Our customers run three mill-turn centres side by side and want them to work through a shift with nobody loading them. We need an overhead gantry loader for such a line, with its workpiece store and guarding.

1. Six lines a year.
2. The machines stand at a pitch of 4,620 mm. Their spindles lie across the line, 1,400 mm above the floor. Raw parts go into the main chuck. Finished parts come out of the counter chuck that faces it, 1,055 mm away between the jaws. The only way in is a roof opening at 2,720 mm, 500 mm along the line by 700 mm along the spindles. It must be shut while the machine cuts.
3. Rated workpiece: 150 kg, with its centre of mass up to 145 mm from the gripped end face. The regular blank is 135 mm in diameter and 290 mm long, and weighs 33 kg.
4. The store holds at least 200 blanks on pallets, which a fork truck exchanges while the loader works.
5. One part must be able to travel while another is being loaded. Every machine must be within reach.
6. Speeds: 1.5 m/s along the line, 1 m/s across it and vertically.
7. Return to a taught point within 0.2 mm.
8. Room: 20 m along the line, 7.5 m high. The 1,470 mm operators' aisles between the machines stay clear. Supports may stand behind the machines' electrical cabinets.
9. No single lift on site over 7.5 m or 2 t.
10. Coolant from wet parts travelling along the machines is caught and returned.
11. Neither the vertical axis nor a part may fall when power or air fails.
12. Protective distances to ISO 13855; emergency stops on two channels.
13. Supply: 400 V three-phase, 63 A; air at 6 bar.
14. The maker is a general machine builder with cutting, folding, welding, grinding, painting and machining up to about a metre, and outside suppliers for castings, mouldings, heat treatment, drives and controls.

**Design reasoning**

**Getting over the machines**

1. **One runway, with arms that reach out.** A second runway in front would carry an arm at both ends, but its columns would stand in the 1,470 mm aisles, or beyond the machines' ends, where the moving bridge would grow to about 5 m. I use one beam on four columns, three of them behind the electrical cabinets, and let a cross arm slide out. The ram works 882 to 2,807 mm in front of the beam's centre line; the farthest pallet pocket needs 2,370 mm.

2. **Two carriages on the same beam.** One carries a part while the other loads. They can't pass. The near unit serves the first two machines and both pallet lanes. The far unit reaches all three machines and the farther lane.

3. **What hangs out there.** I estimate 500 kg for a carriage, 550 kg for an arm with its vertical drive, and 4,650 N for the loaded ram: about 1,520 kg or 15 kN. At full reach the ram tilts the carriage with 4,650 N × 2.807 m = 13 kN m. The arm adds about 7, so I design for 20 kN m.

**Keeping the beam from twisting**

4. **A closed tube, 400 mm square with a 12 mm wall.** An I-beam of that height has less than a hundredth of its torsion constant. Knee braces cut the longest free span to 5,280 mm. There 15 kN bends the tube 0.47 mm, and 20 kN m twists it 0.47 mrad, or 1.3 mm at the ram.

5. **Columns of 300 mm tube.** Across the beam they have no brace. A column that took the 20 kN m alone would lean 1.6 mrad at its head, 4.4 mm at the ram. I accept this, and teach loaded and empty positions separately.

6. **Three beam sections of 5,875 mm.** Six plates inside each splice are screwed from outside with countersunk M12, so nothing stands in the carriage's way. A whole guide rail bridges each joint.

**Running true without a long mill**

7. **Flat hardened rails gripped by rollers.** Profiled ball rails would need seats of mill accuracy along 17.6 m. Here each carriage, arm and ram is guided by four blocks with three rollers each, and eccentric collars take up the play. The tilting moment over 519 mm between the roller lines, plus half the weight, puts 46 kN on the front X rail: 23 kN on each of two rollers. X and Y take 72 mm rollers, Z takes 47 mm.

8. **Welded strips, ground afterwards.** Rails and racks lie on flat bar. Its tops and one reference edge are ground after stress relief. The arm's nose is a separate 680 mm piece, so its motor window can be milled before it is welded on.

**Driving three axes from racks**

9. **Rack and pinion throughout.** Belts along the beam would need two loops of over 30 m. One rack serves both carriages. A pinion moves 200 mm per turn.

| Axis | Motor, ratio | Rated / peak force | Against |
|---|---|---|---|
| X | 3 kW, 7:1 | 1.9 / 4.5 kN | 1,520 kg: 3 m/s² |
| Y | 2 kW, 10:1 | 1.8 / 4.0 kN | 1,020 kg: 3.9 m/s² |
| Z | 6.5 kW, 15:1 | 9.1 / 10 kN | 4.65 kN weight |
| Swivel | 1 kW, 187.5:1 | 475 / 950 N m | 150 kg × 9.81 × 0.308 m = 453 N m |

10. **Two brakes on the ram.** The motor brake holds 24 N m × 15 / 0.0318 m = 11.3 kN. A spring-applied clamp on the rail holds 10 kN. Either holds over twice the weight.

11. **Ends of travel.** Safe position limits act first, then switches, then shock absorbers. On X, 1,520 kg at 1.5 m/s carries 1.7 kJ; the absorber takes 3.5 kJ, which leaves room for the spinning rotor.

**Turning a part inside the machine**

12. **Two grippers back to back on a swivel.** One loads the main chuck, the other empties the counter chuck. The head is 426 mm wide along the line, for the 500 mm opening. The jaws press with 12.7 kN; at a friction of 0.3 that holds 3.8 kN, twice the sum of the rated weight and the 420 N spring that seats the part.

13. **One long part at a time.** A gripped blank reaches 453 mm from the swivel axis, but the housing starts 233 mm above it. A head that let the blank pass would hang 220 mm lower and strike the drip tray, which it now clears by about 10 mm as it travels.

**Store, coolant and lines**

14. **Two lanes of five pallets**, 24 blanks each. Pins locate the middle pallet while the loader picks. The outer pallets stand outside the guard, where the truck reaches them.

15. **A 14 m tray under the withdrawn head** drains to a sump and on to a machine's coolant tank. With a finished part the controller keeps the ram 1.1 m out from the beam's centre line as it travels: the part reaches 453 mm back from the swivel axis, and the tray begins 600 mm out. An 800 mm cylinder slides each roof hatch clear of its opening.

16. **Lines** run up the end column, inside the beam, then through energy chains on X, Y and Z. The two cables that link the machines stay in the beam and come down inside the columns behind the electrical cabinets; on the floor they would cross every operators' aisle. Gripper lines pass the hollow reducer in a tube that turns with its slow output, clear of its fast shaft.

**Making six a year**

- Tubes and bars are sawn; steel plates and sheets are laser- or plasma-cut, and folded where needed. No piece repays a casting pattern or a mould.
- Roller blocks and the head's load-bearing parts are milled or turned from aluminium, which keeps the moving masses down.
- Gripper fingers are milled from 16MnCr5 and case-hardened.
- Bought: rails, racks, rollers, servo drives, gearboxes, absorbers, grippers, chains, pallet lanes and the wired cabinet.

**Putting it up, and getting at it later**

1. With the machines in place, anchor the columns.
2. Lift the beam sections onto levelling jacks, line them up and splice them.
3. Set rails and racks by gauge from the ground edges.
4. Run the carriages on from the beam's ends, then fit the end stops.
5. Fit the X chains, then the X and Y drives; set their mesh and add the hoops.
6. Fit the vertical axis, the Y and Z chains and the head.
7. Hang the tray; place lanes, pallets, guard and cabinet.

For service, each drive moves 7 mm out of mesh within its window once the plate's four screws are out, and the Z motor lifts out under a lid on the arm.

**Check against the brief**

- Volume: met; no piece needs a mould or a casting pattern, only jigs for welding and drilling.
- Machine access: met. With a blank the head is 665 mm long, for the 700 mm opening. The swivel axis travels from 3,380 mm down to 1,060 or 1,330 mm, past the spindles at 1,400 mm, and the hatches shut.
- Rated part: swivel torque isn't shown. The 5% in hand rests on an assumed efficiency of 0.8, which the reducer's supplier must confirm. Holding 150 kg level against its own overhang is to be tested.
- Store: met for size, 240 blanks; missed for exchange during a pick. A truck at the lanes enters the floor scanners' field. While both heads are clear of the store, the safety controller lets them work on at the machines, and keeps them out of the store until the field is free; picking waits meanwhile. At the first machine the near head is 2.3 m from the guard. A truck that comes during a pick stops the loader until it backs off; it needs a signal to wait for, which isn't in the model yet. Five pallets fill a lane, so only 48 blanks can be worked before a truck must take one away. The buyer has to say whether that lasts a shift.
- Simultaneous work and reach: met. The near unit can't reach the far machine, so that one depends on the far unit.
- Speeds: met. X, Y and Z need 3,150, 3,000 and 4,500 rpm, of 5,000 at most. At 1 m/s the Z motor sustains 6,100 N against 4,650 N, which leaves 1,450 N, almost a third of the weight, for rollers and wipers. A 5 kW motor would leave them 50 N. Their friction is to be measured.
- Repeat within 0.2 mm: missed while both units work or once the beam has warmed by 2.4 K, otherwise to be tested. Teaching doesn't cover the other unit: its loaded ram shifts 4,650 N × 1.925 m = 9 kN m as it reaches out, and the beam passes well over a tenth of that to a shared column, where 0.9 kN m already moves the ram 0.2 mm. The controller must correct for its position and load, from measured deflections. Heat moves the far spindle's taught point by 6.9 m × 0.012 mm/m = 0.08 mm per kelvin, so 2.4 K uses up the 0.2 mm; this needs correcting too.
- Room: met, 17.8 m long and 6.8 m high with the ram at the end of its overrun. Aisles: met; no support stands in them, and no cable crosses their floor.
- Lifts: met. The longest is a pallet lane, 6.58 m; the heaviest is a beam section, under 1.5 t.
- Coolant: met along the machines, as the ram travels 1.1 m out with a finished part; fully drawn back, the part in the second gripper would stick out behind the tray. The tray has no fall, so a film stays in it. It doesn't cover the step from hatch to tray or the last stretch over the store.
- Power or air failure: met for the ram, missed for a part. It is held only as long as the gripper's check valve seals; the springs alone hold only about 0.55 kN. Leakage time is to be tested. Once the valve leaks, a rated part drops: with the spring behind it, it pulls 1.9 kN. Each gripper needs a spring-applied lock on its piston, for which room in the head has to be found. The model that follows has neither this lock nor the corrections for the other unit's load and for heat; all three hold up its release.
- Safety: stops have two channels. For floor scanners at 300 mm, ISO 13855 asks 1,600 mm/s × stopping time + 1,080 mm: their 2 m allow 0.57 s, of which X takes 0.5 s to brake. Stopping times are to be tested; if they are longer, the field must grow.
- Supply: met. Axis motors total 25 kW; 63 A gives 44 kVA. Cylinder forces are reckoned at 6 bar.

design.py (build123d, millimetres) builds the pieces and their assembly, and ends with product, the parts list, where each made piece names the folder of its shop programs. Its other words: bodies: what moves as one, the first standing still; joins: how the copies of a body hold; joints: a tree, each at 0 in the pose drawn; stops: copies that meet at the end of a range; couples: gears, screws, belts and cables; springs: their two ends; cables: drawn only; order: each copy with the way it comes from, and how far; show: about six seconds of the product at work; stands: false if it is held, hung or bolted down; mounted: what a wall, door or bench holds; part_of: the larger machine; yearly: how many are made in a year; spec: the ratings, loads, sizes and flows of such a product; drives: what moves each axis; tools: tool points with their payload. Part 1 of 6:

FILE: design.py
"""Overhead gantry loader with two carriages, serving three mill-turn centres and a two-lane pallet store.

The origin is the foot of the end column; the beam runs along x."""
import math
from functools import cache

from build123d import *

X, Y, Z = Vector(1, 0, 0), Vector(0, 1, 0), Vector(0, 0, 1)
ORIGIN, SIDES = (0, 0, 0), (-1, 1)

# Metric screws
PITCH = {5: 0.8, 6: 1, 8: 1.25, 10: 1.5, 12: 1.75, 16: 2, 20: 2.5, 24: 3, 36: 1.5}
TAP_DRILL = {5: 4.2, 6: 5, 8: 6.8, 10: 8.5, 12: 10.2, 16: 14, 20: 17.5, 36: 34.5}
CLEAR = {5: 5.5, 6: 6.6, 8: 9, 10: 11, 12: 13.5, 16: 17.5, 20: 22, 24: 26}
HEAD = {5: 8.5, 6: 10, 8: 13, 10: 16, 12: 18, 16: 24, 20: 30}
COUNTERBORE = {5: 9.5, 6: 11, 8: 14.5, 10: 17.5, 12: 20}
COUNTERSINK, SUNK_HEAD = 27, 2.24 * 12  # M12, ISO 10642
LEAD_IN = 0.5
DOWEL, DOWEL_LENGTH, DOWEL_HOLE = 10, 20, 12
DIAMOND_LAND, DIAMOND_ANGLE, DIAMOND_SHANK, DIAMOND_PRESS, DIAMOND_HOLE = 2, 60, (12, 12), 0.04, 12.3

# Columns
MACHINE_PITCH = 4620
COLUMNS = [(0, 0)] + [(-7020 - k * MACHINE_PITCH, 180) for k in range(3)]  # x, turn
COLUMN, COLUMN_WALL, COLUMN_TOP = 300, 12, 3175
FOOT, HEAD_PLATE, PAD = (600, 360, 30), (450, 440, 20), (380, 440, 25)
ANCHORS = [(s * 240, y) for s in SIDES for y in (-135, 0, 135)]  # over five diameters apart
FOOT_JACKS, JACK_LENGTH = [(a * 190, b * 75) for a in SIDES for b in SIDES], 45  # plumb the column before it is grouted
LEVELLERS = [(a * 150, b * 185) for a in SIDES for b in SIDES]
BRACE_REACH, SLEEVE_HEIGHT, VENT = 870, 80, 40
LEVELLER_HOLE, LEVELLER_WASHER = 32, (50, 6)  # the beam can be lined up by 6 each way
LEVELLER_STUD, LEVELLER_NUT = (20, 140), (30, 18)  # DIN 938 M20: the end in the pad and the free length; ISO 4032
CABLE_WAY, COLUMN_INLET, EARTH_POINT, BEAM_OUTLETS = 90, 200, (-90, 130), [(-7900, 3430), (-16300, 3430)]
CABLE_CLAMP_X, CABLE_CLAMP_ANCHORS = -318, [(0, -70), (0, 70)]
GUSSET = [(150, -455), (260, -455), (260, -335, 40), (580, 55, 40), (580, 115, 10), (240, 115), (240, -15, 10), (150, -15)]
GUSSET_X, GUSSET_T = 105, 12

# Beam: three sections of one tube, joined by fish plates inside that are screwed from outside
BEAM, BEAM_WALL, BEAM_Z, BEAM_START, SECTION = 400, 12, 3500, -17075, 5875
FISH_PLATE, FISH_SCREWS = (350, 100, 20), [(a * x, b * 21) for a in SIDES for x in (45, 95, 145) for b in SIDES]
FISH_Y, FISH_Z = (-110, 25), 50  # in top and bottom, and in the sides
LUG, LUG_X, LUG_Y = (115, 55, 20), (-13975, -12995), -160
X_STOPS, X_STOP, X_STOP_SCREWS, X_BUFFER_Y = (-16990, 350), (60, 520, 60), (-140, -75, 25, 150), 322
X_STOP_GROOVE = ((65, 120), 10)  # clears the rack pad
X_STOP_Y, X_CAM_Y, X_SWITCH_X = 90, -110, -300
TROUGH, TROUGH_START, TROUGH_Z, TROUGH_T, TROUGH_PLAY = (2800, 351, 170), -16600, 3335, 3, 3
TROUGH_WINDOW, TROUGH_LINES_Z = (170, 30), 33  # lets the cables in
GLIDE, GLIDE_START, GLIDE_COUNT, GLIDE_SCREWS = 1400, -15200, 5, (-500, 500)  # carry the near chain's upper run beyond its fixed end
TROUGH_ARM, TROUGH_ARM_T = [(0, 0), (100, -60, 20), (600, -30, 8), (600, 0), (200, 0, 10), (30, 160, 10), (0, 160)], 15

# Drip tray: four lengths, each on two slotted hangers, joined by straps on sealant
TRAY, TRAY_START, TRAY_Y, TRAY_Z, TRAY_T, TRAY_LIP = (2295, 800, 190), -16790, -1000, 3025, 3, 60
DRAIN_LENGTH, TRAY_GAP = 2495, 10
STRAP, STRAP_FLOOR, STRAP_SCREWS, TRAY_SLOT = 700, 70, [(75, 130), (275, 130)], 12
HANGERS = (-16570, -14540, -12660, -10480, -8920, -6740, -5150, -3235)
HANGER_T, HANGER_FOOT, HANGER_SCREWS = 10, 110, [(72, -135), (72, 135)]
HANGER = [(-170, 0), (-170, -30), (-300, -200, 60), (-420, -275, 60), (-1330, -275), (-1330, -325, 10), (-260, -385, 80), (-130, -110, 150), (170, -30), (170, 0)]
SUMP, SUMP_X, DRAIN = (1520, 780, 275), -4010, 60

# Flat guide rails: width, thickness, screw, screw line from the inner edge, screw pitch
X_RAIL, Y_RAIL, Z_RAIL = (70, 30, 12, 20, 125), (95, 30, 12, 40, 120), (65, 20, 8, 22, 160)
X_RAIL_EDGE, Y_RAIL_EDGE, Z_RAIL_EDGE = 275, 170, 125  # half the gauge
X_RAIL_LENGTH, END_RAIL_LENGTH, Y_RAIL_LENGTH, X_RAIL_Z = 2875, 1625, 2940, 3645
X_RAIL_RUN = [END_RAIL_LENGTH, *[X_RAIL_LENGTH] * 5, END_RAIL_LENGTH]  # a whole rail bridges each splice

# Rails and racks lie on strips of flat bar. A straight jig holds these while they are welded on, so the seams take up the tube's bow
# and twist. The weldment is stress-relieved and straightened; then the top and one edge of every strip are cut in one setting, and
# the holes drilled. Rails and racks are set by gauge from that edge. No mill here spans them, so they are ground
SEAT_STOCK = 0.5
# Where a drill runs out of a strip into the tube under it, the tube is drawn whole
# From the rail's inner edge or the rack's screw line: the strip's raw edge and ground edge; then the height of its seat
LEDGE, Y_PAD, RACK_PAD = (-5, 34.5, 29.5), (-7, 62.5, 15.5), (-13, 16.5, 5)
Z_PAD, Z_WIDE_PAD = (-5, 34.5, 12), (-30, 34.5, 12)  # the wide one carries the rack too

# Roller blocks
LARGE = dict(roller=72, width=29, rail=30, half=130, length=110, ear=100, seat=28, wall=30, stud=24, nut=(36, 12), socket=56, screw=16, screws=40, radius=12,
             dowels=(22, 14), cover=(106, 190, 8), cover_screws=[(a * 42, b * 82) for a in SIDES for b in SIDES])
SMALL = dict(roller=47, width=24, rail=20, half=60, length=90, ear=78, seat=24, wall=20, stud=20, nut=(30, 10), socket=44, screw=12, screws=32, radius=10.5,
             dowels=(18, 11), cover=(88, 118, 40), cover_screws=[(s * 34, 0) for s in SIDES])
ROLLER_PLAY, STUD_PITCH, WIPER_T, WIPER_SCREW_Y, ROLLER_COVER_T = 0.03, 1.5, 15, 11, 3

# Ends of travel. The shock absorbers take an overrun at full speed, with the rated load and the spinning rotor
BIG_BUFFER = (50, 40, 10)  # diameter, height, stud
DAMPER, DAMPER_MOUNT, DAMPER_AT = (45, 190, 75), (64, 96, 60), (500, -25, -60)  # diameter, reach, stroke; under the carriage
DAMPER_SCREWS = [(a * 16, b * 34) for a in SIDES for b in SIDES]
ABSORBER, ABSORBER_BODY, ABSORBER_OFFSET = (36, 60, 40), 80, 21  # thread, reach, stroke; two side by side in each stop
LONG_ABSORBER, LONG_ABSORBER_BODY = (36, 80, 60), 95  # the sinking ram lands on this one
DOG, DOG_SCREWS = (80, 60, 35), [(a * 22, b * 14) for a in SIDES for b in SIDES]
SWITCH_LENGTH, SWITCH_SEAT, SWITCH_NUT, SWITCH_PLATE = 75, 11, (18, 6), (30, 276, 5)
SWITCH_PLATE_SCREWS = [(-42, -22), (-42, 22)]
SWITCH_GAP, SWITCH_LEAD = 3, 12  # a dog passes its switch sideways, this far before it meets the shock absorber

# Rack drives, counted from the face that the rack lies on
TEETH, TOOTH_PITCH, BACKLASH = 20, 10, 0.1
PITCH_R = TEETH * TOOTH_PITCH / (2 * math.pi)
RACK, RACK_BACK, RACK_LINE = 29, 9, 17  # square section; back and pitch line from the screw line
MESH = PITCH_R + RACK_LINE
PINION_Z, PINION_LENGTH, PINION_HUB, END_WASHER = 2, 66, 52, (44, 5, 7)  # the washer's diameter, rim and spigot
SHAFT_END, SHAFT_KEY, SHAFT_THREAD, SHAFT_PLAY = 58, (10, 50), (12, 28), 0.02  # DIN 748 32 x 58, key DIN 6885, centre DIN 332 DR
LONG_RACK, SHORT_RACK, RACK_SCREW_PITCH = 2000, 500, 125
RACK_SCREWS = {length: [(k + 0.5) * RACK_SCREW_PITCH for k in range(length // RACK_SCREW_PITCH)] for length in (LONG_RACK, SHORT_RACK)}
SUPPORT_GAP, SUPPORT_T, DRIVE_WINDOW, DRIVE_PLATE = 70, 25, 196, (210, 210, 15)
DRIVE_SCREWS = [(a * 85, b * 85) for a in SIDES for b in SIDES]
FLANGE_Z = SUPPORT_GAP + SUPPORT_T + DRIVE_PLATE[2]
SHOULDER_Z = PINION_Z + PINION_LENGTH - FLANGE_Z  # of the output shaft, from the gearbox's flange
PILOT, BOLT_CIRCLE, MOTOR_SHAFT, MOTOR_FLANGE, MOTOR_BODY = 130, 165, 32, 155, 140  # IEC 60072 flange FF165
ANGLE_AXIS, ANGLE_FACE, INLINE_FACE, INPUT_HUB = 170, 115, 175, 62
HUB_CLAMP = (21, 6, -30)
MOTORS = {"X": 190, "Y": 150, "Z": 320}  # length of the stator housing
RATIOS = {"X": 7, "Y": 10, "Z": 15}
BRAKE_LENGTH, ENCODER_LENGTH, SOCKET_Y = 45, 30, 86
# Rated and peak force (N) or torque (N m), and speed, from motor torque, ratio and efficiency; cylinders at 6 bar.
# Z gives its rated force up to 670 mm/s and 6100 N at full speed; the loaded ram weighs 4650 N
FEEDS = {"X": (1900, 4500, 1500), "Y": (1800, 4000, 1000), "Z": (9100, 10000, 1000), "swivel": (475, 950, 90), "grip": (10000, 10600, 56), "hatch": (630, 750, 400),
         "index": (630, 750, 50)}
PAYLOAD, BLANK = 150, (135, 290)  # the pallets are tooled for blanks of this diameter and length, 33 kg
FELT_TEETH = 16
FELT_R = FELT_TEETH * TOOTH_PITCH / (2 * math.pi)
FELT_AT = (115, PITCH_R - FELT_R)

# Carriage, counted from the plate's top, over the middle of the beam
CARRIAGE_Z, CARRIAGE_X, CARRIAGE_Y = 3800, 600, (-450, 550)
RIB, RIB_Y = [(560, 0), (560, -25), (250, -105, 50)], (-412, -220, 220, 378)
CARRIAGE_WINDOW, CABLE_NOTCH_X, CABLE_NOTCH_Y = (260, 400), (-95, -15), 440
X_BLOCK_X, Y_BLOCK_Y = 505, (-340, 380)
X_PINION_X, X_RACK_Y, X_RACK_START = -400, 90, BEAM_START + 2 * RACK_SCREW_PITCH
X_RACKS = [LONG_RACK] * 8 + [SHORT_RACK]
Y_RACK_Z, Y_RACK_START, Y_DOG_Y = 270, 520, (805, 3010)
Y_BRACKET_Y, Y_BRACKET_TOP, Y_BRACKET_SCREWS, Y_BRACKET_DOWELS = (-140, 115), 400, (-110, -10, 90), (-80, 60)
POST, POST_Y, POST_ABSORBER_Z, POST_SHELF, POST_SWITCH_SEAT = (88, ABSORBER_BODY, 155), 280, 131, (256, 20), 23
POST_SCREWS = [(0, -22), (0, 22)]
HOOP_T, HOOP_X, HOOP_TOP, HOOP_CORNER, HOOP_WIDTHS = 6, 228, 867, 78, (180, 100)
HOOP_FOOT_SCREWS, HOOP_SIDE_SCREWS = [(283, -55), (283, 55)], [(-50, 370), (50, 370)]
STAY_AT, STAY_ANGLE, STAY_TAB = (234, 75), 15, 85
STAY = [(12, 480), (270, 480, 25), (310, 30), (310, 20), (490, 20), (490, 220, 200), (400, 665, 15), (12, 715)]
STAY_FOOT_SCREWS, STAY_TAB_SCREWS = [(345, -48), (455, -48)], [(20, 530), (20, 670)]
BOX, BOX_AT, BOX_LID, BOX_LID_SCREWS = (175, 265, 165), (452, 112), 40, [(s * 68, z) for s in SIDES for z in (15, 150)]
BOX_SCREWS = [(a * 70, b * 80) for a in SIDES for b in SIDES]
DRIVER, DRIVER_X, DRIVER_Y, DRIVER_SCREWS = (70, 350, 10), 480, 615, (465, 525)

# Cross arm, counted from the middle of its front end
ARM, ARM_WALL = (250, 3050, 300), 10
ARM_Z = LARGE["half"] + Y_RAIL[1] / 2 + Y_PAD[2] + ARM[2] / 2
NOSE = 680  # butt-welded on and ground flush, as no mill here spans the arm to cut its window
MOTOR_WINDOW, MOTOR_WINDOW_Y, MOTOR_LID = (170, 470), 410, (210, 510, 3)  # the Z motor lifts out here
MOTOR_LID_SCREWS = [(s * 96, y) for s in SIDES for y in (-230, 0, 230)]
MOTOR_VENT, MOTOR_VENT_PITCH, MOTOR_VENTS = (140, 8), (24, 170), (6, 2)  # air comes in at the arm's open end
ARM_FLANGE, Z_PLATE = (270, 440, 20), (360, 800, SUPPORT_T)
ARM_SCREWS = [(x, s * 195) for x in (-95, 0, 95) for s in SIDES]
ARM_DOWELS = [(s * 48, s * 195) for s in SIDES]
ARM_CABLE_HOLE, ARM_KEY_HOLE = (610, 75, 90), (70, 50, 60)  # y, z, diameter
Z_BLOCK_Z, Z_RACK_X = 255, -44
Z_STOP_Z, Z_STOP_T, Z_STOP_X, Z_ABSORBER_X, Z_SWITCH = 85, ABSORBER_BODY, 156, 120, (113, -263)
Z_STOP = [(180, -45), (140, -45), (140, -174, 10.5), (95, -174, 3), (95, Z_SWITCH[1], 3), (180, Z_SWITCH[1], 12)]
CLAMP_SCREWS = [(-155, -55), (-155, 55)]
PUMP_AT, PUMP_SCREWS = (65, 75), [(0, -55), (0, 55)]
VALVES, VALVES_AT, VALVES_SCREWS = (250, 105, 60), (275, 70), [(-110, 0), (110, 0)]
Z_HOLDER, Z_HOLDER_Y, Z_HOLDER_SCREWS, Z_ANCHOR_Z = (-125, -5), (38, 130), [(100, -35), (100, -95)], -65  # for the Z chain's fixed end

# Ram, counted from the middle of its lower end
RAM, RAM_WALL, RAM_Y, RAM_CAP, RAM_FLANGE = 180, 8, -217, 8, (190, 190, 20)
LONG_RAM, SHORT_RAM = 2950, 2680
Z_RACK_START = {LONG_RAM: 195, SHORT_RAM: 165}  # the pinion stays in mesh to the end of a shock absorber's stroke
LOW_DOG, TOP_DOG, RAM_DOG_Y = 255, 75, -2  # every roller is still on its rail at the end of a shock absorber's stroke
RAM_STRIP, RAM_STRIP_Z, RAM_PAD_INSET = (190, 50, 3), -245, 10
Z_BRACKET, Z_BRACKET_T, Z_BRACKET_X, Z_BRACKET_Y = (-1110, -800), 5, -335, -85  # heights from the ram's top
Z_BRACKET_SCREWS, RAM_CABLE_HOLE = [(-35, -1060), (-35, -850)], (-35, -1230, 70)

# Energy chains: width, thickness, outer radius, screwed leg, free leg. Each is drawn as a rigid loop that rides with its link, and
# a fixed end on the link before it; the links that roll between the two are left out
NEAR_CHAIN, FAR_CHAIN = (130, 50, 192, 160, 780), (200, 50, 260, 1530, 730)
Y_CHAIN, Z_CHAIN = (200, 50, 200, 170, 635), (110, 40, 160, 195, 150)
SHORT_Z_CHAIN = (*Z_CHAIN[:4], 300)
CHAIN_METRES = {NEAR_CHAIN: 8.5, FAR_CHAIN: 15, Y_CHAIN: 2.2, Z_CHAIN: 2.4, SHORT_Z_CHAIN: 2.1}  # farthest span, bend and spare links
CHAIN_WALL, CHAIN_TAB, CHAIN_SCREW_Y, CHAIN_CHEEK = 6, 40, 30, 60
NEAR_CHAIN_AT, Y_CHAIN_Y, Z_CHAIN_X, Z_CHAIN_Z = (250, 502), 1365, -265, -865
X_ANCHOR_X, NEAR_RUN = (-7750, -15080), 6450  # the near chain is fed at mid-travel, the far one at the end

# Swivel head, counted from the ram's lower end
TOOL_CIRCLE, TOOL_PILOT = 125, 80  # ISO 9409-1-125-6-M10
NECK, NECK_BORE, SPIGOT, SEAT_PLAY = (196, 55), 50, 6, 0.04
HEAD_TOP, HEAD_HALF, SWIVEL_Z, WRIST_MOTOR_Z = -75, 110, -420, -134
BRIDGE_X, BRIDGE_HEIGHT, BRIDGE_WALL, BRIDGE_ROOF = (-110, 230), 110, 25, 12
CHEEK_T, CHEEK_FLOOR, CHEEK_RIM, BELT_ROOM_TOP = 50, 20, 25, -95
COVER_DEPTH, COVER_WALL, COVER_RIM, COVER_ROUND, COVER_SINK = 30, 5, 16, 20, 10
BRIDGE_SCREWS = [(s * 97.5, z) for s in SIDES for z in (-100, -160)]
BRIDGE_DOWELS = [(s * 97.5, -130) for s in SIDES]
LID_T, LID_SCREWS = 2, [(x, s * 97.5) for x in (-60, 170) for s in SIDES]
COVER_SCREWS = [(s * 102, z) for s in SIDES for z in (-130, -280, -420)]
CHEEK_CABLE_HOLE = (64, -150, 28)
WRIST_MOTOR, WRIST_PILOT, WRIST_CIRCLE, WRIST_SHAFT = (80, 165), 70, 90, 19
REDUCER, REDUCER_CIRCLE, REDUCER_OUTPUT, REDUCER_SHAFT, REDUCER_BORE, RECESS, REDUCER_RATIO = (170, 60), 152, 135, 45, 34, 4, 125
CENTRE_TUBE, CENTRE_TUBE_END, LINES_X = (32, 28), 274, 291  # keeps the gripper lines off the fast input shaft
TUBE_COLLAR, COLLAR_PLAY = (46, 3), 0.2
LINE_CLIP_Z, LINE_CLIP_BORE, LINE_CLIP_SCREW = (-345, -225), 23, (0, 16)
BELT_PITCH, BELT_WIDTH, PULLEY_TEETH, PULLEY_X, PULLEY_WIDTH = 5, 15, (32, 48), 252, 20
PULLEY_KEY, SET_SCREW = (6, 2.5), (5, 10)  # the key's width, and its height over the shaft
BELT_BACK, IDLER, IDLER_AT, IDLER_SCREW = 2, 32, (-31.4, 143), (-31.4, 147)  # turned on its eccentric to tighten the belt
LINE_HOLE, LINE_PITCH, GRIPPER_LINES = 25, 7, (6, 5, 6)  # close, jaw switches and open
CARRIER, CARRIER_CORNER, HUB_LENGTH, HUB_SPIGOT = (230, 220, 70), 40, 51, 50
HUB_SCREWS = [(a * 50, b * 25) for a in SIDES for b in SIDES]
CARRIER_SCREWS = [(a * 20, b * 45) for a in SIDES for b in SIDES]

# Grippers, counted from their mounting face. Air on the full bore (10.6 kN) and springs (1.8 kN) close them through a 7:4 wedge.
# Less friction, the jaws press with 12.7 kN in all; at 0.3 for teeth that holds twice the rated load and the pusher
GRIPPER, JAW_STROKE, JAW_ANGLES = (200, 80), 16, (90, 210, 330)
GRIPPER_PILOT, GRIPPER_CIRCLE = (160, 34), 180  # the cylinder is sunk into the carrier
PISTON, PISTON_Z, PISTON_STROKE, PISTON_ROD, PIN_R, PIN_Z, PIN, BLADE = 150, (-28, -14), 28, 30, 40, 36, 10, 8
JAW_FOOT, JAW_STEP = (20, 29), (56, 71)
JAW_R, JAW_WIDTH, JAW_TOP, JAW_KEY, JAW_SCREWS = (32, 124), 24, 82, (78, 88), (100, 115)
FINGER_R, FINGER_WIDTH, FINGER_FOOT, FINGER_HEIGHT = 72, 30, 22, 95
SERRATION, SERRATION_ROOT, SERRATIONS = 1.9, 0.5, range(44, 89, 4)  # pointed teeth, which bite into a sawn blank
KEY_SLOT, KEY_ROOM = (3, 0.5), 0.1  # depth, corner radius; the grip loads the slot's inner flank, and the outer one stands back
PUSHER_SEAT, PUSHER_STROKE, PUSHER_SQUEEZE, PUSHER_DISC, PUSHER_FACE, PUSHER_GUIDE = 76, 8, 4, (70, 6), 132, 40
SHOULDER_THREAD, SHOULDER_HOLE = 13, 15  # ISO 7379, M8
SPRING = dict(outer=38, wire=4.5, coils=5, free=65, fitted=50)  # 420 N on a gripped blank

# Pallet store
LANES, LANE_Y, TRESTLES = (-2425, -900), -1950, (-3000, -1600, 0, 1600, 3000)
LEG, LEG_WALL, BAR_WALL, LEG_X, LEG_TOP, LOW_BAR_Z = 80, 4, 6, 685, 620, 80
STRUT, STRUT_WALL, STRUT_X, STRUT_LEAN = 50, 3, 505, 25
STRUT_LENGTH = (LEG_TOP - LOW_BAR_Z - 1.5 * LEG) / math.cos(math.radians(STRUT_LEAN))
STAND_FOOT, STAND_OFFSET, STAND_ANCHOR = (240, 180, 10), 45, (85, 65, 0)
TRACK_LENGTH, TRACK_X, TRACK_SCREW_X, ROLLER, ROLLER_Z, ROLLER_PITCH, ROLLER_COUNT = 6580, (270, 660), 450, (89, 310), 690, 425, 16
PALLET, PALLET_PITCH, PALLET_Y, PALLET_COUNT, DECKS = 1200, 1275, -4520, 5, (163, 395)
DECK_T, DECK_EDGE, PALLET_POST, FORK, FORK_X = 3, 43, 50, (200, 120, 4), 255
RUNNER, DECK_RIB, DECK_EYE = (350, PALLET, 4), 40, (505, -27, 13)
POCKETS, POCKET_PITCH, POCKET_ROWS = (115, 140), (280, 160), (4, 6)  # a blank stands on the lower deck, and the upper one guides it
INDEX_X, INDEX_Y, INDEX_PIN, INDEX_STROKE = 205, PALLET_Y + 2 * PALLET_PITCH, 20, 25  # pins locate the pallet that is being worked
TRACK_HEIGHT, LANE_STOP = 165, (115, 60, 70)

# Guard
GUARD_POST, GUARD_WALL, GUARD_TOP, PANE_T, PANE_HEIGHT, PANE_EDGE = 60, 5, 2580, 10, 1200, 14
GUARD_X, GUARD_Y, DOOR_Y = (-3290, -1630, 30), (-3900, -2010, -120), -1180
PANES = {"Front pane": 1656, "Side pane": 1886, "End pane": 1018}
PANE_SCREW_Z, PANE_TIERS, CLEAT = 450, (1980, 775), (40, 5, 2400)
PANE_HOLE, PANE_WASHER = 9, (15, 1)  # room for the pane to grow
GUARD_ANCHORS = [(x, s * 50) for x in (-100, 85) for s in SIDES]
DOOR_PIVOT, DOOR_KNUCKLES, DOOR_SWING = (381, 12), (-800, 800), 90
FLOOR_SCANNER_Z, BUTTON_Z = 300, PANE_TIERS[1] + PANE_SCREW_Z

# Control cabinet
CABINET_AT, CABINET_DEPTH, CABINET_HEIGHT, PLINTH, DOOR, DOOR_T = (500, -4380), 490, 2000, 200, 597, 20
DRIVE_Y, DRIVE_PITCH, CABINET_LUG = 330, 110, (-275, 30)
FAN, FAN_Y, FAN_Z = 292, 850, (500, 1950)  # inlet and outlet in the drive bay's back

# Mill-turn centres, counted from the floor under the middle line of the roof hatch
MACHINE_X, MACHINE_Y, SEAM_Y, ROOF = -5850, (-4720, 1000), -2800, 2720
ENCLOSURE = [(-750, 700), (-750, 2440), (-330, ROOF), (447, ROOF, 40), (885, 2030, 60), (1061, 950, 30), (915, 700), (915, 585), (860, 585), (860, 700)]
HEADSTOCK = [(-750, 700), (-750, 2440), (-350, 2745), (-290, 2745), (-260, 2657), (430, 2657, 40), (810, 1960, 60), (985, 1010, 30), *ENCLOSURE[-4:]]
WORK_ROOM = [(-600, 760), (-600, 2450), (-310, 2690), (430, 2690), (855, 2020), (1030, 955), (900, 760)]
END_PANEL = [(-750, 700), (-750, 2440), (-330, 2730), (-296, 2704), (803, 700)]
WINDOWS, SPINDLE, COUNTER_SPINDLE_Y = (-1785, 80), (-100, 1400), -1165
PENDANT = [(1010, 1785), (1150, 1790), (1305, 1090), (1605, 980), (1565, 850), (1330, 795), (1090, 795)]
PENDANT_Y = (-3900, -3470)
HATCH, HATCH_Y, HATCH_STROKE, HATCH_Z, HATCH_OPENING = (578, 800, 4), -2400, 800, 3.1, (500, 700)
HATCH_PLAY = 1.5  # at each side and above
HATCH_RIB, HATCH_RIB_X = (20, 720, 15), (-210, -110, 110, 210)
SLIDE, SLIDE_X, SLIDE_Y, SLIDE_SCREWS, SLIDE_SCREW_X = (50, 1680, 30), 295, -1540, (-800, 0, 800), 305
YOKE, CYLINDER, CYLINDER_SCREW_X = (640, 50, 8), 56, 42


# Features that many pieces share
def on(points, z):
    """Points of a plan, at height z."""
    return [(p[0], p[1], z) for p in points]


def on_x(points, x):
    return [(x, p[0], p[1]) for p in points]


def on_y(points, y):
    return [(p[0], y, p[1]) for p in points]


def circle(diameter, count, start=0):
    """A bolt circle."""
    turns = [math.radians(start + 360 * k / count) for k in range(count)]
    return [(diameter / 2 * math.cos(t), diameter / 2 * math.sin(t)) for t in turns]


def shifted(points, du, dv):
    return [(u + du, v + dv) for u, v in points]


def moved(place, points):
    return [(place * Pos(*p)).position for p in points]


def facing(origin, out, normal):
    """The frame whose y points out and whose z is the normal."""
    return Location(Plane(origin, x_dir=out.cross(normal), z_dir=normal))


def both(size):
    return (-size / 2, size / 2)


def block(xs, ys, zs, mode=Mode.ADD):
    with Locations((min(xs), min(ys), min(zs))):
        Box(*(abs(b - a) for a, b in (xs, ys, zs)), align=Align.MIN, mode=mode)


def bosses(points, along, diameter, length, mode=Mode.ADD):
    with Locations(*[Plane(p, z_dir=along) for p in points]):
        Cylinder(diameter / 2, length, align=(Align.CENTER, Align.CENTER, Align.MIN), mode=mode)


def holes(points, along, diameter, depth):
    if points:
        bosses(points, along, diameter, depth, Mode.SUBTRACT)


def seats(points, along, diameter, depth):
    """H7 bores with a lead-in."""
    holes(points, along, diameter, depth)
    with Locations(*[Plane(p, z_dir=along) for p in points]):
        Cone(diameter / 2 + LEAD_IN, diameter / 2, LEAD_IN, align=(Align.CENTER, Align.CENTER, Align.MIN), mode=Mode.SUBTRACT)


def pin_seats(points, along):
    """For the pins that a piece carries: the last is a diamond pin, and one before it a round dowel."""
    for point in points[:-1]:
        seats([point], along, DOWEL, DOWEL_HOLE)
    seats(points[-1:], along, DIAMOND_SHANK[0], DIAMOND_HOLE)


def blind_threads(points, along, size, depth):
    holes(points, along, size, depth)
    holes(points, along, TAP_DRILL[size], depth + 2 * PITCH[size])


def sunk_holes(points, along, size, depth, sunk=None):
    holes(points, along, CLEAR[size], depth)
    holes(points, along, COUNTERBORE[size], sunk or size + 1)


def countersunk_holes(points, along, depth):
    if points:
        with Locations(*[Plane(p, z_dir=along) for p in points]):
            Cone(COUNTERSINK / 2, CLEAR[12] / 2, (COUNTERSINK - CLEAR[12]) / 2, align=(Align.CENTER, Align.CENTER, Align.MIN), mode=Mode.SUBTRACT)
        holes(points, along, CLEAR[12], depth)


def outline(plane, corners):
    """A polygon; a third number at a corner rounds it."""
    with BuildSketch(plane) as sketch:
        with BuildLine():
            Polyline(*[c[:2] for c in corners], close=True)
        make_face()
        for u, v, radius in (c for c in corners if len(c) == 3):
            fillet(sketch.vertices().sort_by_distance((u, v, 0))[0], radius)
    return sketch.sketch


def prism(axis, corners, span, mode=Mode.ADD):
    """An outline in (y, z), (x, z) or (x, y), extruded over span along the axis."""
    plane, way = {"X": (Plane.YZ.offset(span[0]), X), "Y": (Plane.XZ.offset(-span[0]), Y), "Z": (Plane.XY.offset(span[0]), Z)}[axis]
    extrude(outline(plane, corners), span[1] - span[0], dir=way, mode=mode)


def oblong(length, width, radius=None):
    return [(a * length / 2, b * width / 2, *([radius] if radius else [])) for a, b in ((-1, -1), (1, -1), (1, 1), (-1, 1))]


def octagon(length, width, corner):
    u, v = length / 2, width / 2
    return [(-u + corner, -v), (u - corner, -v), (u, -v + corner), (u, v - corner), (u - corner, v), (-u + corner, v), (-u, v - corner), (-u, -v + corner)]


def plate(size, radius=5):
    prism("Z", oblong(size[0], size[1], radius), (0, size[2]))


def tube(axis, width, height, wall, span):
    """Hollow section, with an outer corner radius of two walls."""
    prism(axis, oblong(width, height, 2 * wall), span)
    prism(axis, oblong(width - 2 * wall, height - 2 * wall, wall), span, Mode.SUBTRACT)


def turned(profile, mode=Mode.ADD):
    """(diameter, z) revolved about z."""
    revolve(outline(Plane.XZ, [(p[0] / 2, *p[1:]) for p in profile]), Axis.Z, mode=mode)


def folded(axis, line, thickness, radius, span):
    """Sheet bent along a middle line, with that inner radius."""
    points = [Vector(*p) for p in line]
    ways = [(b - a).normalized() for a, b in zip(points, points[1:])]
    faces = {-1: [], 1: []}
    for point, before, after in zip(points, ways[:1] + ways, ways + ways[-1:]):
        mitre, turn = Z.cross(before + after) / (1 + before.dot(after)), before.cross(after).Z
        for side in SIDES:
            corner = point + mitre * side * thickness / 2
            faces[side].append((corner.X, corner.Y, *([radius + thickness * (side * turn < 0)] if abs(turn) > 1e-6 else [])))
    prism(axis, faces[-1] + faces[1][::-1], span)


def channel(width, height, thickness):
    """Middle line of a U whose outer face lies at 0; a negative height folds it down."""
    u, floor = (width - thickness) / 2, math.copysign(thickness / 2, height)
    return [(-u, height), (-u, floor), (u, floor), (u, height)]


def hexagon(across, span, mode=Mode.ADD):
    prism("Z", circle(across / math.cos(math.pi / 6), 6), span, mode)


# Places that two pieces share
def row(length, pitch):
    count = length // pitch
    return [(k - (count - 1) / 2) * pitch for k in range(count)]


def rail_screws(rail, length):
    *_, line, pitch = rail
    return [(x, line) for x in row(length, pitch)]


def rack_run(first, lengths):
    """Racks end to end: length and place of each."""
    return [(length, first * Pos(sum(lengths[:k]), 0, 0)) for k, length in enumerate(lengths)]


def rack_screws(run, z=0):
    return [p for length, place in run for p in moved(place, [(x, 0, z) for x in RACK_SCREWS[length]])]


def block_screws(size, places, normal, depth):
    """Where the screws of roller blocks pass a plate, depth beyond the blocks' feet."""
    return [p + normal * (size["half"] + depth) for place in places for p in moved(place, [(s * size["screws"], size["roller"] / 2, 0) for s in SIDES])]


def block_dowels(size, places, normal):
    x, y = size["dowels"]
    return [p + normal * size["half"] for place in places for p in moved(place, [(s * x, y, 0) for s in SIDES])]


def wiper_screws(size, x):
    return [(x, WIPER_SCREW_Y, s * (size["rail"] / 2 + 14)) for s in SIDES]


def chain_screws(chain, z):
    return [(chain[3] + CHAIN_TAB / 2, s * CHAIN_SCREW_Y, z) for s in SIDES]


def anchor_screws(z):
    return [(CHAIN_TAB / 2, s * CHAIN_SCREW_Y, z) for s in SIDES]


def fish_places(x):
    """z points out through the beam's wall from its inner face."""
    inner = BEAM / 2 - BEAM_WALL
    walls = [((y, s * inner), s * Z) for s in SIDES for y in FISH_Y] + [((s * inner, FISH_Z), s * Y) for s in SIDES]
    return [Location(Plane((x, y, BEAM_Z + z), x_dir=X, z_dir=out)) for (y, z), out in walls]


def pane_screws(width):
    return [(a * (width / 2 - PANE_EDGE), b * PANE_SCREW_Z) for a in SIDES for b in SIDES]


def z_rails(length):
    return [facing((s * (Z_RAIL_EDGE - Z_RAIL[0]), Z_SEAT, length / 2), s * X, Y) for s in SIDES]


def z_racks(length):
    return rack_run(facing((Z_RACK_X, Z_SEAT, Z_RACK_START[length] + LONG_RACK + SHORT_RACK), -X, Y), [SHORT_RACK, LONG_RACK])


def z_dogs(length):
    return [facing((RAM / 2, RAM_DOG_Y, z), Y, X) for z in (LOW_DOG, length - TOP_DOG)]


BEAM_TOP = BEAM_Z + BEAM / 2
LEVELLER_REACH = HEAD_PLATE[2] + SLEEVE_HEIGHT + LEVELLER_STUD[0]
SECTION_X = [BEAM_START + (k + 0.5) * SECTION for k in range(3)]
SPLICES = [BEAM_START + k * SECTION for k in (1, 2)]
X_SEAT, Y_SEAT, Z_SEAT = BEAM_TOP + RACK_PAD[2], -ARM[0] / 2 - RACK_PAD[2], RAM / 2 + Z_PAD[2]  # of the racks
UNITS = [dict(x=-400, y=-2570, z=2380, ram=LONG_RAM), dict(x=-16170, y=-695, z=3680, ram=SHORT_RAM)]  # carriage, arm's front, ram's end
# A unit travels with its ram raised. The ram has its whole stroke over an open hatch; over tray and pallets the controller limits it.
# With a finished part the ram travels 1.1 m out from the beam's middle, so that the part drips into the tray.
RAISED = [{"Z1": 1390}, {"Z2": 90}]
OVER_HATCH = [{"X1": -5550, "Y1": 787, "hatch 1": HATCH_STROKE}, {"X2": 980, "Y2": -1088, "hatch 3": HATCH_STROKE}]
X_REACH = DAMPER_AT[0] + DAMPER[1]
X_APPROACH = UNITS[0]["x"] - UNITS[1]["x"] - 2 * X_REACH
Y_LIMITS = [POST_Y + s * (POST[1] / 2 + ABSORBER[1] + DOG[0] / 2) - y for s, y in zip(SIDES, Y_DOG_Y)]
Z_REACHES = [Z_STOP_T / 2 + size[1] for size in (ABSORBER, LONG_ABSORBER)]
Z_LIMITS = [CARRIAGE_Z + ARM_Z + Z_STOP_Z + s * (reach + DOG[0] / 2) for s, reach in zip(SIDES, Z_REACHES)]  # of the low dog and the top dog
X_RUN = rack_run(facing((X_RACK_START + sum(X_RACKS), X_RACK_Y, X_SEAT), -Y, Z), X_RACKS[::-1])
X_LIMITS = [x - s * (X_STOP[0] / 2 + X_REACH) for s, x in zip(SIDES, X_STOPS)]
X_CAMS = [Pos(x + X_SWITCH_X + s * (DOG[0] / 2 - SWITCH_LEAD), X_CAM_Y, BEAM_TOP) for s, x in zip(SIDES, X_LIMITS)]
SWITCH_PLACES = [(0, s * (POST[1] / 2 + ABSORBER[1] + SWITCH_LEAD)) for s in SIDES]
Z_SWITCH_PLACES = [(0, s * (reach + SWITCH_LEAD)) for s, reach in zip(SIDES, Z_REACHES)]
SHELF_TOP = ARM_Z - ARM[2] / 2 - DOG[2] - SWITCH_GAP - POST_SWITCH_SEAT
Z_SWITCH_PLACE = facing((*Z_SWITCH, 0), Z, Y)
DAMPERS = [Pos(s * DAMPER_AT[0], DAMPER_AT[1], -SUPPORT_T) * Rot(0, 0, 90 - 90 * s) for s in SIDES]
Y_ABSORBERS = [(s * ABSORBER_OFFSET, s * POST[1] / 2, POST_ABSORBER_Z) for s in SIDES]
Z_ABSORBERS = [(Z_ABSORBER_X, RAM_Y + RAM_DOG_Y + s * ABSORBER_OFFSET, s * Z_STOP_T / 2) for s in SIDES]
X_BLOCKS = [facing((a * X_BLOCK_X, b * X_RAIL_EDGE, X_RAIL_Z - CARRIAGE_Z), b * Y, -a * b * Z) for b in SIDES for a in SIDES]
Y_BLOCKS = [facing((a * Y_RAIL_EDGE, y, LARGE["half"]), a * X, a * b * Z) for b, y in zip(SIDES, Y_BLOCK_Y) for a in SIDES]
Y_RAILS = [facing((s * (Y_RAIL_EDGE - Y_RAIL[0]), ARM[1] - Y_RAIL_LENGTH / 2, -ARM[2] / 2 - Y_PAD[2]), s * X, -Z) for s in SIDES]
Y_RUN = rack_run(facing((Y_SEAT, Y_RACK_START + LONG_RACK + SHORT_RACK, Y_RACK_Z - ARM_Z), Z, -X), [LONG_RACK, SHORT_RACK])
Y_DOGS = [facing((0, y, -ARM[2] / 2), X, -Z) for y in Y_DOG_Y]
Z_BLOCKS = [facing((a * Z_RAIL_EDGE, RAM_Y + Z_SEAT + Z_RAIL[1] / 2, b * Z_BLOCK_Z), a * X, -a * b * Y) for b in SIDES for a in SIDES]
DRIVES = {"X": facing((X_PINION_X, X_RACK_Y + MESH, X_SEAT - CARRIAGE_Z), -Y, Z),
          "Y": facing((Y_SEAT, 0, Y_RACK_Z - MESH), Z, -X),
          "Z": facing((Z_RACK_X + MESH, RAM_Y + Z_SEAT, 0), -X, Y)}
MOTOR_SEATS = {"X": facing((0, -ANGLE_FACE, ANGLE_AXIS), X, -Y), "Y": facing((ANGLE_FACE, 0, ANGLE_AXIS), Z, X), "Z": facing((0, 0, INLINE_FACE), -X, Z)}
STAY_PLACE = Pos(*STAY_AT) * Rot(0, 0, 90 - STAY_ANGLE)
VALVES_PLACE = facing((-ARM[0] / 2, *VALVES_AT), Z, -X)
DIVIDER_Y = NEAR_CHAIN_AT[1] + (NEAR_CHAIN[0] + TROUGH_T) / 2 + TROUGH_PLAY
FAR_CHAIN_Y = DIVIDER_Y + (FAR_CHAIN[0] + TROUGH_T) / 2 + TROUGH_PLAY
TROUGH_Y = DIVIDER_Y + (FAR_CHAIN[0] - NEAR_CHAIN[0]) / 2
GLIDES = [Pos(GLIDE_START + (k + 0.5) * GLIDE, NEAR_CHAIN_AT[1], TROUGH_Z + TROUGH_T) for k in range(GLIDE_COUNT)]
X_ANCHORS = [Pos(x, y, TROUGH_Z + TROUGH_T) * Rot(0, 0, 180) for x, y in zip(X_ANCHOR_X, (NEAR_CHAIN_AT[1], FAR_CHAIN_Y))]
Y_ANCHOR = Pos(0, 0, HOOP_TOP + HOOP_T / 2) * Rot(0, 0, -90)
Z_ANCHOR = facing((Z_CHAIN_X, Z_HOLDER_Y[0] + Z_BRACKET_T, Z_ANCHOR_Z), -X, Y)
X_CHAINS = [Pos(*NEAR_CHAIN_AT, -SUPPORT_T - NEAR_CHAIN[2]) * Rot(0, 0, 180),
            Pos(DRIVER_X + CHAIN_TAB / 2 + FAR_CHAIN[3], FAR_CHAIN_Y, DRIVER[2] + FAR_CHAIN[1] - FAR_CHAIN[2]) * Rot(0, 0, 180)]
Y_CHAIN_PLACE = facing((0, Y_CHAIN_Y, ARM[2] / 2 + Y_CHAIN[2]), -X, -Z)
Z_CHAIN_PLACE = facing((Z_CHAIN_X, Z_BRACKET_Y + Z_BRACKET_T + Z_CHAIN[2], Z_CHAIN_Z), X, -Y)
TOOL_SCREWS, TOOL_PIN = circle(TOOL_CIRCLE, 6, 30), [(-TOOL_CIRCLE / 2, 0)]
GRIPPER_SCREWS, GRIPPER_PIN = circle(GRIPPER_CIRCLE, 6), circle(GRIPPER_CIRCLE, 1, 150)
GRIPPER_FACES = {letter: Rot(turn, 0, 0) * Pos(0, 0, CARRIER[2] / 2) for letter, turn in (("A", 0), ("B", 180))}
GRIP_FACE = CARRIER[2] / 2 + PUSHER_FACE - PUSHER_SQUEEZE  # from the swivel axis to a gripped part
GRIP_REACH = GRIP_FACE + BLANK[1] / 2  # to its centre of mass
PALLET_Z = ROLLER_Z + ROLLER[0] / 2 + RUNNER[2]
SCANNERS = [facing((GUARD_X[1] - GUARD_POST / 2, y, BUTTON_Z), Z, -X) for y in GUARD_Y[::2]]
FLOOR_SCANNERS = [facing((x + s * LEG_X, LANE_Y + s * (TRESTLES[-1] + LEG / 2), FLOOR_SCANNER_Z), Z, s * Y) for s, x in zip(SIDES, LANES[::-1])]
# At the front and back of the lanes, inside the guard at its door and far corner, and on the cabinet
BUTTONS = [facing((x, y, BUTTON_Z), Z, s * Y) for x, y, s in (
    (GUARD_X[0], GUARD_Y[0] - GUARD_POST / 2, -1), (0, COLUMN / 2, 1), (GUARD_X[2], GUARD_Y[1] - GUARD_POST / 2, -1),
    (GUARD_X[0], GUARD_Y[2] - GUARD_POST / 2, -1), (CABINET_AT[0], CABINET_AT[1] + 3 * DOOR, 1))]
SWIVEL = facing((0, 0, SWIVEL_Z), Z, X)  # z is the swivel axis
CHEEK_X, BELT_FLOOR_X = BRIDGE_X[1] + CHEEK_T, BRIDGE_X[1] + CHEEK_FLOOR
HUB_END = CARRIER[0] / 2 + HUB_LENGTH
LINE_CLIPS = [facing((BELT_FLOOR_X, CHEEK_CABLE_HOLE[0], z), Z, X) for z in LINE_CLIP_Z]
PULLEYS = [teeth * BELT_PITCH / math.pi for teeth in PULLEY_TEETH]
ROD_Z = SLIDE[2] + YOKE[2] + CYLINDER / 2


# Columns and beam
@cache
def make_column_foot():
    with BuildPart() as foot:
        plate(FOOT, 10)
        holes(on(ANCHORS, 0), Z, CLEAR[24], FOOT[2])
        holes(on(FOOT_JACKS, 0), Z, 16, FOOT[2])
        holes([ORIGIN], Z, VENT, FOOT[2])
    return foot.part


@cache
def make_column():
    pane_x = (GUARD_X[1] + GUARD_X[2]) / 2
    with BuildPart() as column:
        tube("Z", COLUMN, COLUMN, COLUMN_WALL, (FOOT[2], COLUMN_TOP))
        holes(on_y(shifted(pane_screws(PANES["Front pane"])[2:], pane_x, PANE_TIERS[0]), -COLUMN / 2), Y, 5, COLUMN_WALL)
        holes([(-COLUMN / 2, 0, COLUMN_INLET)], X, CABLE_WAY, COLUMN_WALL)
        holes(on_x([EARTH_POINT], -COLUMN / 2), X, 8, COLUMN_WALL)
        holes(moved(BUTTONS[1], scanner_screws(0)), -Y, 5, COLUMN_WALL)
    return column.part


@cache
def make_earth_lug():
    with BuildPart() as lug:  # on a masked, bare spot
        bosses([ORIGIN], Z, 16, 2)
        block(both(12), (-20, 0), (0, 2))
        bosses([(0, -14, 5)], -Y, 9, 20)
        holes([ORIGIN], Z, 8.4, 2)
    return lug.part


@cache
def make_cable_clamp():
    with BuildPart() as clamp:  # relieves the lines where they enter the column
        plate((30, 170, STAND_FOOT[2]))
        block(both(30), both(100), (0, COLUMN_INLET + 45))
        holes(on(CABLE_CLAMP_ANCHORS, 0), Z, CLEAR[12], STAND_FOOT[2])
        for y, z, diameter in CLAMPED:
            holes([(-15, y, z)], X, diameter, 30)
    return clamp.part


def grommet(hole, wall):
    inner, rim = hole - 8, hole + 6
    with BuildPart() as ring:
        turned([(inner, -4), (rim, -4), (rim, 0), (hole, 0), (hole, wall), (rim, wall), (rim, wall + 4), (inner, wall + 4)])
    return ring.part


@cache
def make_cable_grommet():
    return grommet(CABLE_WAY, COLUMN_WALL)


@cache
def make_arm_grommet():
    return grommet(ARM_CABLE_HOLE[2], ARM_WALL)


@cache
def make_ram_grommet():
    return grommet(RAM_CABLE_HOLE[2], RAM_WALL)


@cache
def make_knee_brace():
    length = (BRACE_REACH - COLUMN / 2) * math.sqrt(2)
    with BuildPart() as brace:
        tube("X", COLUMN, COLUMN, COLUMN_WALL, (-COLUMN, length + COLUMN))
        split(bisect_by=Plane(ORIGIN, z_dir=(1, 0, -1)))
        split(bisect_by=Plane((length, 0, 0), z_dir=(-1, 0, -1)))
    return brace.part


@cache
def make_head_plate():
    with BuildPart() as head:
        plate(HEAD_PLATE, 10)
        holes(on(LEVELLERS, 0), Z, LEVELLER_HOLE, HEAD_PLATE[2])
        holes([ORIGIN], Z, CABLE_WAY, HEAD_PLATE[2])
    return head.part


@cache
def make_column_gusset():
    with BuildPart() as gusset:
        prism("Z", GUSSET, (0, GUSSET_T))
    return gusset.part


@cache
def make_beam_pad():
    with BuildPart() as pad:
        plate(PAD, 10)
        holes(on(LEVELLERS, 0), Z, 20, PAD[2])
        holes([ORIGIN], Z, CABLE_WAY, PAD[2])
    return pad.part


@cache
def make_levelling_jack():
    """Base, lock ring, hollow fine-threaded spindle and ball washer. It is turned under load, and drawn as set"""
    with BuildPart() as jack:
        turned([(22, 0), (68, 0), (68, 38), (48, 38), (48, 40), (64, 40), (64, 50), (48, 50), (48, 68), (60, 68), (60, SLEEVE_HEIGHT), (22, SLEEVE_HEIGHT)])
        for way in (X, Y, -X, -Y):
            holes([way * 16 + Z * 59], way, 8, 10)  # for the hook spanner
    return jack.part


def beam_section(index):
    def own(points):
        return [(x - SECTION_X[index], y, z - BEAM_Z) for x, y, z in points if abs(x - SECTION_X[index]) < SECTION / 2]

    with BuildPart() as beam:
        tube("X", BEAM, BEAM, BEAM_WALL, both(SECTION))
        holes(own(rack_screws(X_RUN, -RACK_PAD[2])), -Z, 8, BEAM_WALL)
        holes(own([p for cam in X_CAMS for p in moved(cam, DOG_SCREWS)]), -Z, 8, BEAM_WALL)
        holes(own([(x, y, BEAM_TOP) for x in X_STOPS for y in X_STOP_SCREWS]), -Z, 16, BEAM_WALL)
        holes(own([p for x in HANGERS for p in on(shifted(HANGER_SCREWS, x, 0), BEAM_TOP - BEAM)]), Z, 12, BEAM_WALL)
        holes(own([(x, 0, BEAM_TOP - BEAM) for x, _ in COLUMNS]), Z, CABLE_WAY, BEAM_WALL)
        holes(own(on_y(BEAM_OUTLETS, BEAM / 2)), -Y, CABLE_WAY, BEAM_WALL)
        for place in (place for x in SPLICES for place in fish_places(x)):
            countersunk_holes(own(moved(place, on(FISH_SCREWS, BEAM_WALL))), -Plane(place).z_dir, BEAM_WALL)
    return beam.part


@cache
def make_far_beam():
    return beam_section(0)


@cache
def make_middle_beam():
    return beam_section(1)


@cache
def make_near_beam():
    return beam_section(2)


@cache
def make_fish_plate():
    with BuildPart() as fish:  # its screws are left slack until the next section is on
        block(both(FISH_PLATE[0]), both(FISH_PLATE[1]), (-FISH_PLATE[2], 0))
        holes(on(FISH_SCREWS, 0), -Z, 12, FISH_PLATE[2])
    return fish.part


@cache
def make_beam_lug():
    length, depth, thickness = LUG
    with BuildPart() as lug:
        prism("Y", [(-length / 2, 0), (-length / 2, -depth, 10), (length / 2, -depth, 10), (length / 2, 0)], both(thickness))
        holes([(0, -thickness / 2, -depth / 2)], Y, CLEAR[20], thickness)
    return lug.part


def seat_strip(pad, length):
    """x runs along it, and the seat lies at z = 0."""
    block(both(length), pad[:2], (-pad[2], 0))


def rail_pad(pad, rail, length):
    with BuildPart() as strip:
        seat_strip(pad, length)
        holes(on(rail_screws(rail, length), 0), -Z, rail[2], pad[2])
    return strip.part


def rack_pad(length):
    with BuildPart() as strip:
        seat_strip(RACK_PAD, length)
        holes([(x, 0, 0) for x in row(length, RACK_SCREW_PITCH)], -Z, CLEAR[8], RACK_PAD[2])
    return strip.part


@cache
def make_rail_ledge():
    return rail_pad(LEDGE, X_RAIL, SECTION)

@cache
def make_x_rack_pad():
    return rack_pad(SECTION)


@cache
def make_end_stop():
    with BuildPart() as stop:
        plate(X_STOP, None)
        holes([(0, y - X_STOP_Y, 0) for y in X_STOP_SCREWS], Z, CLEAR[16], X_STOP[2])
        block(both(X_STOP[0]), [y - X_STOP_Y for y in X_STOP_GROOVE[0]], (0, X_STOP_GROOVE[1]), Mode.SUBTRACT)
    return stop.part


@cache
def make_trough_arm():
    with BuildPart() as arm:
        prism("X", TROUGH_ARM, both(TROUGH_ARM_T))
    return arm.part


def along_trough(x):
    """From the middle of the length of trough that x lies in."""
    return (x - TROUGH_START) % TROUGH[0] - TROUGH[0] / 2


def trough_window(span):
    prism("Y", [(along_trough(BEAM_OUTLETS[0][0]) + u, TROUGH_LINES_Z + v, r) for u, v, r in oblong(*TROUGH_WINDOW, 10)], span, Mode.SUBTRACT)


@cache
def make_chain_trough():
    """Every length has the holes for both chains' fixed ends and for the glide bars."""
    spots = [p for place in X_ANCHORS for p in moved(place, anchor_screws(0))] + [place.position + x * X for place in GLIDES[:2] for x in GLIDE_SCREWS]
    with BuildPart() as trough:
        folded("X", channel(*TROUGH[1:], TROUGH_T), TROUGH_T, TROUGH_T, both(TROUGH[0] - 2))
        trough_window((-TROUGH[1] / 2, 0))
        holes([(along_trough(p.X), p.Y - TROUGH_Y, 0) for p in spots], Z, CLEAR[8], TROUGH_T)
    return trough.part


@cache
def make_trough_divider():
    with BuildPart() as divider:
        block(both(TROUGH[0] - 2), both(TROUGH_T), (TROUGH_T, TROUGH[2]))
        trough_window(both(TROUGH_T))
    return divider.part


@cache
def make_glide_bars():
    width, height = NEAR_CHAIN[:2]
    with BuildPart() as bars:
        for side in SIDES:
            block(both(GLIDE - 2), (side * (width / 2 - 20), side * width / 2), (0, height))
        for x in GLIDE_SCREWS:
            block((x - 20, x + 20), both(width), (0, 16))
        holes([(x, 0, 0) for x in GLIDE_SCREWS], Z, 8, 16)
    return bars.part


# Drip tray
@cache
def make_tray_hanger():
    with BuildPart() as hanger:
        folded("Y", [(HANGER_FOOT, -HANGER_T / 2), (0, -HANGER_T / 2), (0, -400)], HANGER_T, 1.5 * HANGER_T, (-1400, 200))
        prism("X", HANGER, (-HANGER_T, 2 * HANGER_FOOT), Mode.INTERSECT)
        with BuildSketch():
            with Locations(*HANGER_SCREWS):
                SlotCenterToCenter(TRAY_SLOT, CLEAR[12])
        extrude(amount=-HANGER_T, mode=Mode.SUBTRACT)
    return hanger.part


def tray_section(length, drains):
    with BuildPart() as tray:
        folded("X", channel(*TRAY[1:], TRAY_T), TRAY_T, TRAY_T, both(length))
        holes(on_y(shifted(STRAP_SCREWS, -length / 2, 0), -TRAY[1] / 2), Y, CLEAR[8], TRAY[1])
        holes(drains, Z, DRAIN, TRAY_T)
    return tray.part


@cache
def make_tray_section():
    return tray_section(TRAY[0], [])


@cache
def make_drain_section():
    return tray_section(DRAIN_LENGTH, [ORIGIN])


def strap_screws():
    return [(s * (x + TRAY_GAP / 2), z) for s in SIDES for x, z in STRAP_SCREWS]


@cache
def make_tray_strap():
    width, top = TRAY[1] + 2 * TRAY_T, TRAY[2]
    half = [(STRAP_FLOOR / 2, -TRAY_T), (STRAP_FLOOR / 2, 20, 5), (STRAP / 2, 20, 5), (STRAP / 2, top, 5)]
    with BuildPart() as strap:
        folded("X", shifted(channel(width, top + TRAY_T, TRAY_T), 0, -TRAY_T), TRAY_T, 2 * TRAY_T, both(STRAP))
        prism("Y", half + [(-x, *rest) for x, *rest in half[::-1]], both(width), Mode.INTERSECT)
        with BuildSketch(Plane.XZ):
            with Locations(*strap_screws()):
                SlotCenterToCenter(TRAY_SLOT, CLEAR[8])
        extrude(amount=width, both=True, mode=Mode.SUBTRACT)
    return strap.part


def end_wall(width, height):
    with BuildPart() as wall:
        prism("Z", [(-width / 2, 0, 2 * TRAY_T), (width / 2, 0, 2 * TRAY_T), (width / 2, height), (-width / 2, height)], both(TRAY_T))
    return wall.part


@cache
def make_tray_end():
    return end_wall(*TRAY[1:])


@cache
def make_tray_lip():
    return end_wall(TRAY[1], TRAY_LIP)


@cache
def make_sump_end():
    return end_wall(*SUMP[1:])


@cache
def make_sump():
    with BuildPart() as sump:
        folded("X", channel(*SUMP[1:], TRAY_T), TRAY_T, TRAY_T, both(SUMP[0]))
        holes([(0, SUMP[1] / 4, 0)], Z, 27, TRAY_T)
    return sump.part


@cache
def make_drain_nipple():
    with BuildPart() as nipple:
        turned([(15, TRAY_T), (26.8, TRAY_T), (26.8, 0), (36, 0), (36, -5), (20, -5), (20, -45), (15, -45)])
    return nipple.part


# Guides
def guide_rail(rail, length):
    with BuildPart() as bar:
        block(both(length), (0, rail[0]), (0, rail[1]))
        chamfer(bar.edges().filter_by(Axis.X), 1)
        sunk_holes(on(rail_screws(rail, length), rail[1]), -Z, rail[2], rail[1])
    return bar.part


@cache
def make_x_rail():
    return guide_rail(X_RAIL, X_RAIL_LENGTH)


@cache
def make_end_rail():
    return guide_rail(X_RAIL, END_RAIL_LENGTH)


@cache
def make_y_rail():
    return guide_rail(Y_RAIL, Y_RAIL_LENGTH)


@cache
def make_long_z_rail():
    return guide_rail(Z_RAIL, LONG_RAM)


@cache
def make_short_z_rail():
    return guide_rail(Z_RAIL, SHORT_RAM)


def roller_places(size):
    """One roller on each flat of the rail and one on its edge; z runs along the stud from its shoulder."""
    radius = size["roller"] / 2 + ROLLER_PLAY
    return [facing((0, 1, s * (size["rail"] / 2 + radius)), X, Y) for s in SIDES] + [Pos(size["ear"], radius, size["width"] / 2 + 2)]


def roller_block(size):
    """x runs along the rail and y out from its edge. Either end can be the foot, so one block serves left and right."""
    end, half, outer, radius = size["length"] / 2, size["half"], size["roller"] - 1, size["radius"]
    low, tip = size["width"] / 2 + 2, size["ear"] + size["seat"]
    *flats, edge = [place.position for place in roller_places(size)]
    with BuildPart() as housing:
        prism("Y", [(-end, -half, 3), (end, -half, 3), (end, low, radius), (tip, low, 3), (tip, low + size["wall"], 3),
                    (end, low + size["wall"], radius), (end, half, 3), (-end, half, 3)], (1, outer))
        seats(flats, Y, size["seat"], size["wall"])
        holes([p + Y * size["wall"] for p in flats], Y, size["socket"], outer)
        seats([edge], Z, size["seat"], size["wall"])
        for side in SIDES:
            blind_threads([(s * size["screws"], size["roller"] / 2, side * half) for s in SIDES], -side * Z, size["screw"], 2 * size["screw"])
            pin_seats(block_dowels(size, [Location()], side * Z), -side * Z)
        blind_threads(on_y(size["cover_screws"], outer), -Y, 6, 12)
        blind_threads(wiper_screws(size, -end), X, 6, 12)
        if size is LARGE:
            blind_threads([(-end, X_BUFFER_Y - X_RAIL_EDGE, 0)], X, BIG_BUFFER[2], 20)
    return housing.part


@cache
def make_large_roller_block():
    return roller_block(LARGE)


@cache
def make_small_roller_block():
    return roller_block(SMALL)


def roller_cover(size):
    with BuildPart() as cover:  # over the nuts of the eccentrics
        prism("Z", oblong(*size["cover"]), (0, ROLLER_COVER_T))
        holes(on(size["cover_screws"], 0), Z, CLEAR[6], ROLLER_COVER_T)
    return cover.part


@cache
def make_large_roller_cover():
    return roller_cover(LARGE)


@cache
def make_small_roller_cover():
    return roller_cover(SMALL)


def stud_roller(size):
    tyre, back, collar, end = size["roller"], -2 - size["width"], size["seat"] - 0.02, size["wall"] + size["nut"][1] + 7
    with BuildPart() as roller:
        turned([(0, back), (tyre - 2, back), (tyre, back + 1), (tyre, -3), (tyre - 2, -2), (collar + 10, -2), (collar + 10, 0), (collar, 0),
                (collar, size["wall"] - 3), (size["stud"], size["wall"] - 2), (size["stud"], end - 1), (size["stud"] - 2, end), (0, end)])
        hexagon(10, (end - 6, end), Mode.SUBTRACT)
    return roller.part


@cache
def make_large_roller():
    return stud_roller(LARGE)


@cache
def make_small_roller():
    return stud_roller(SMALL)
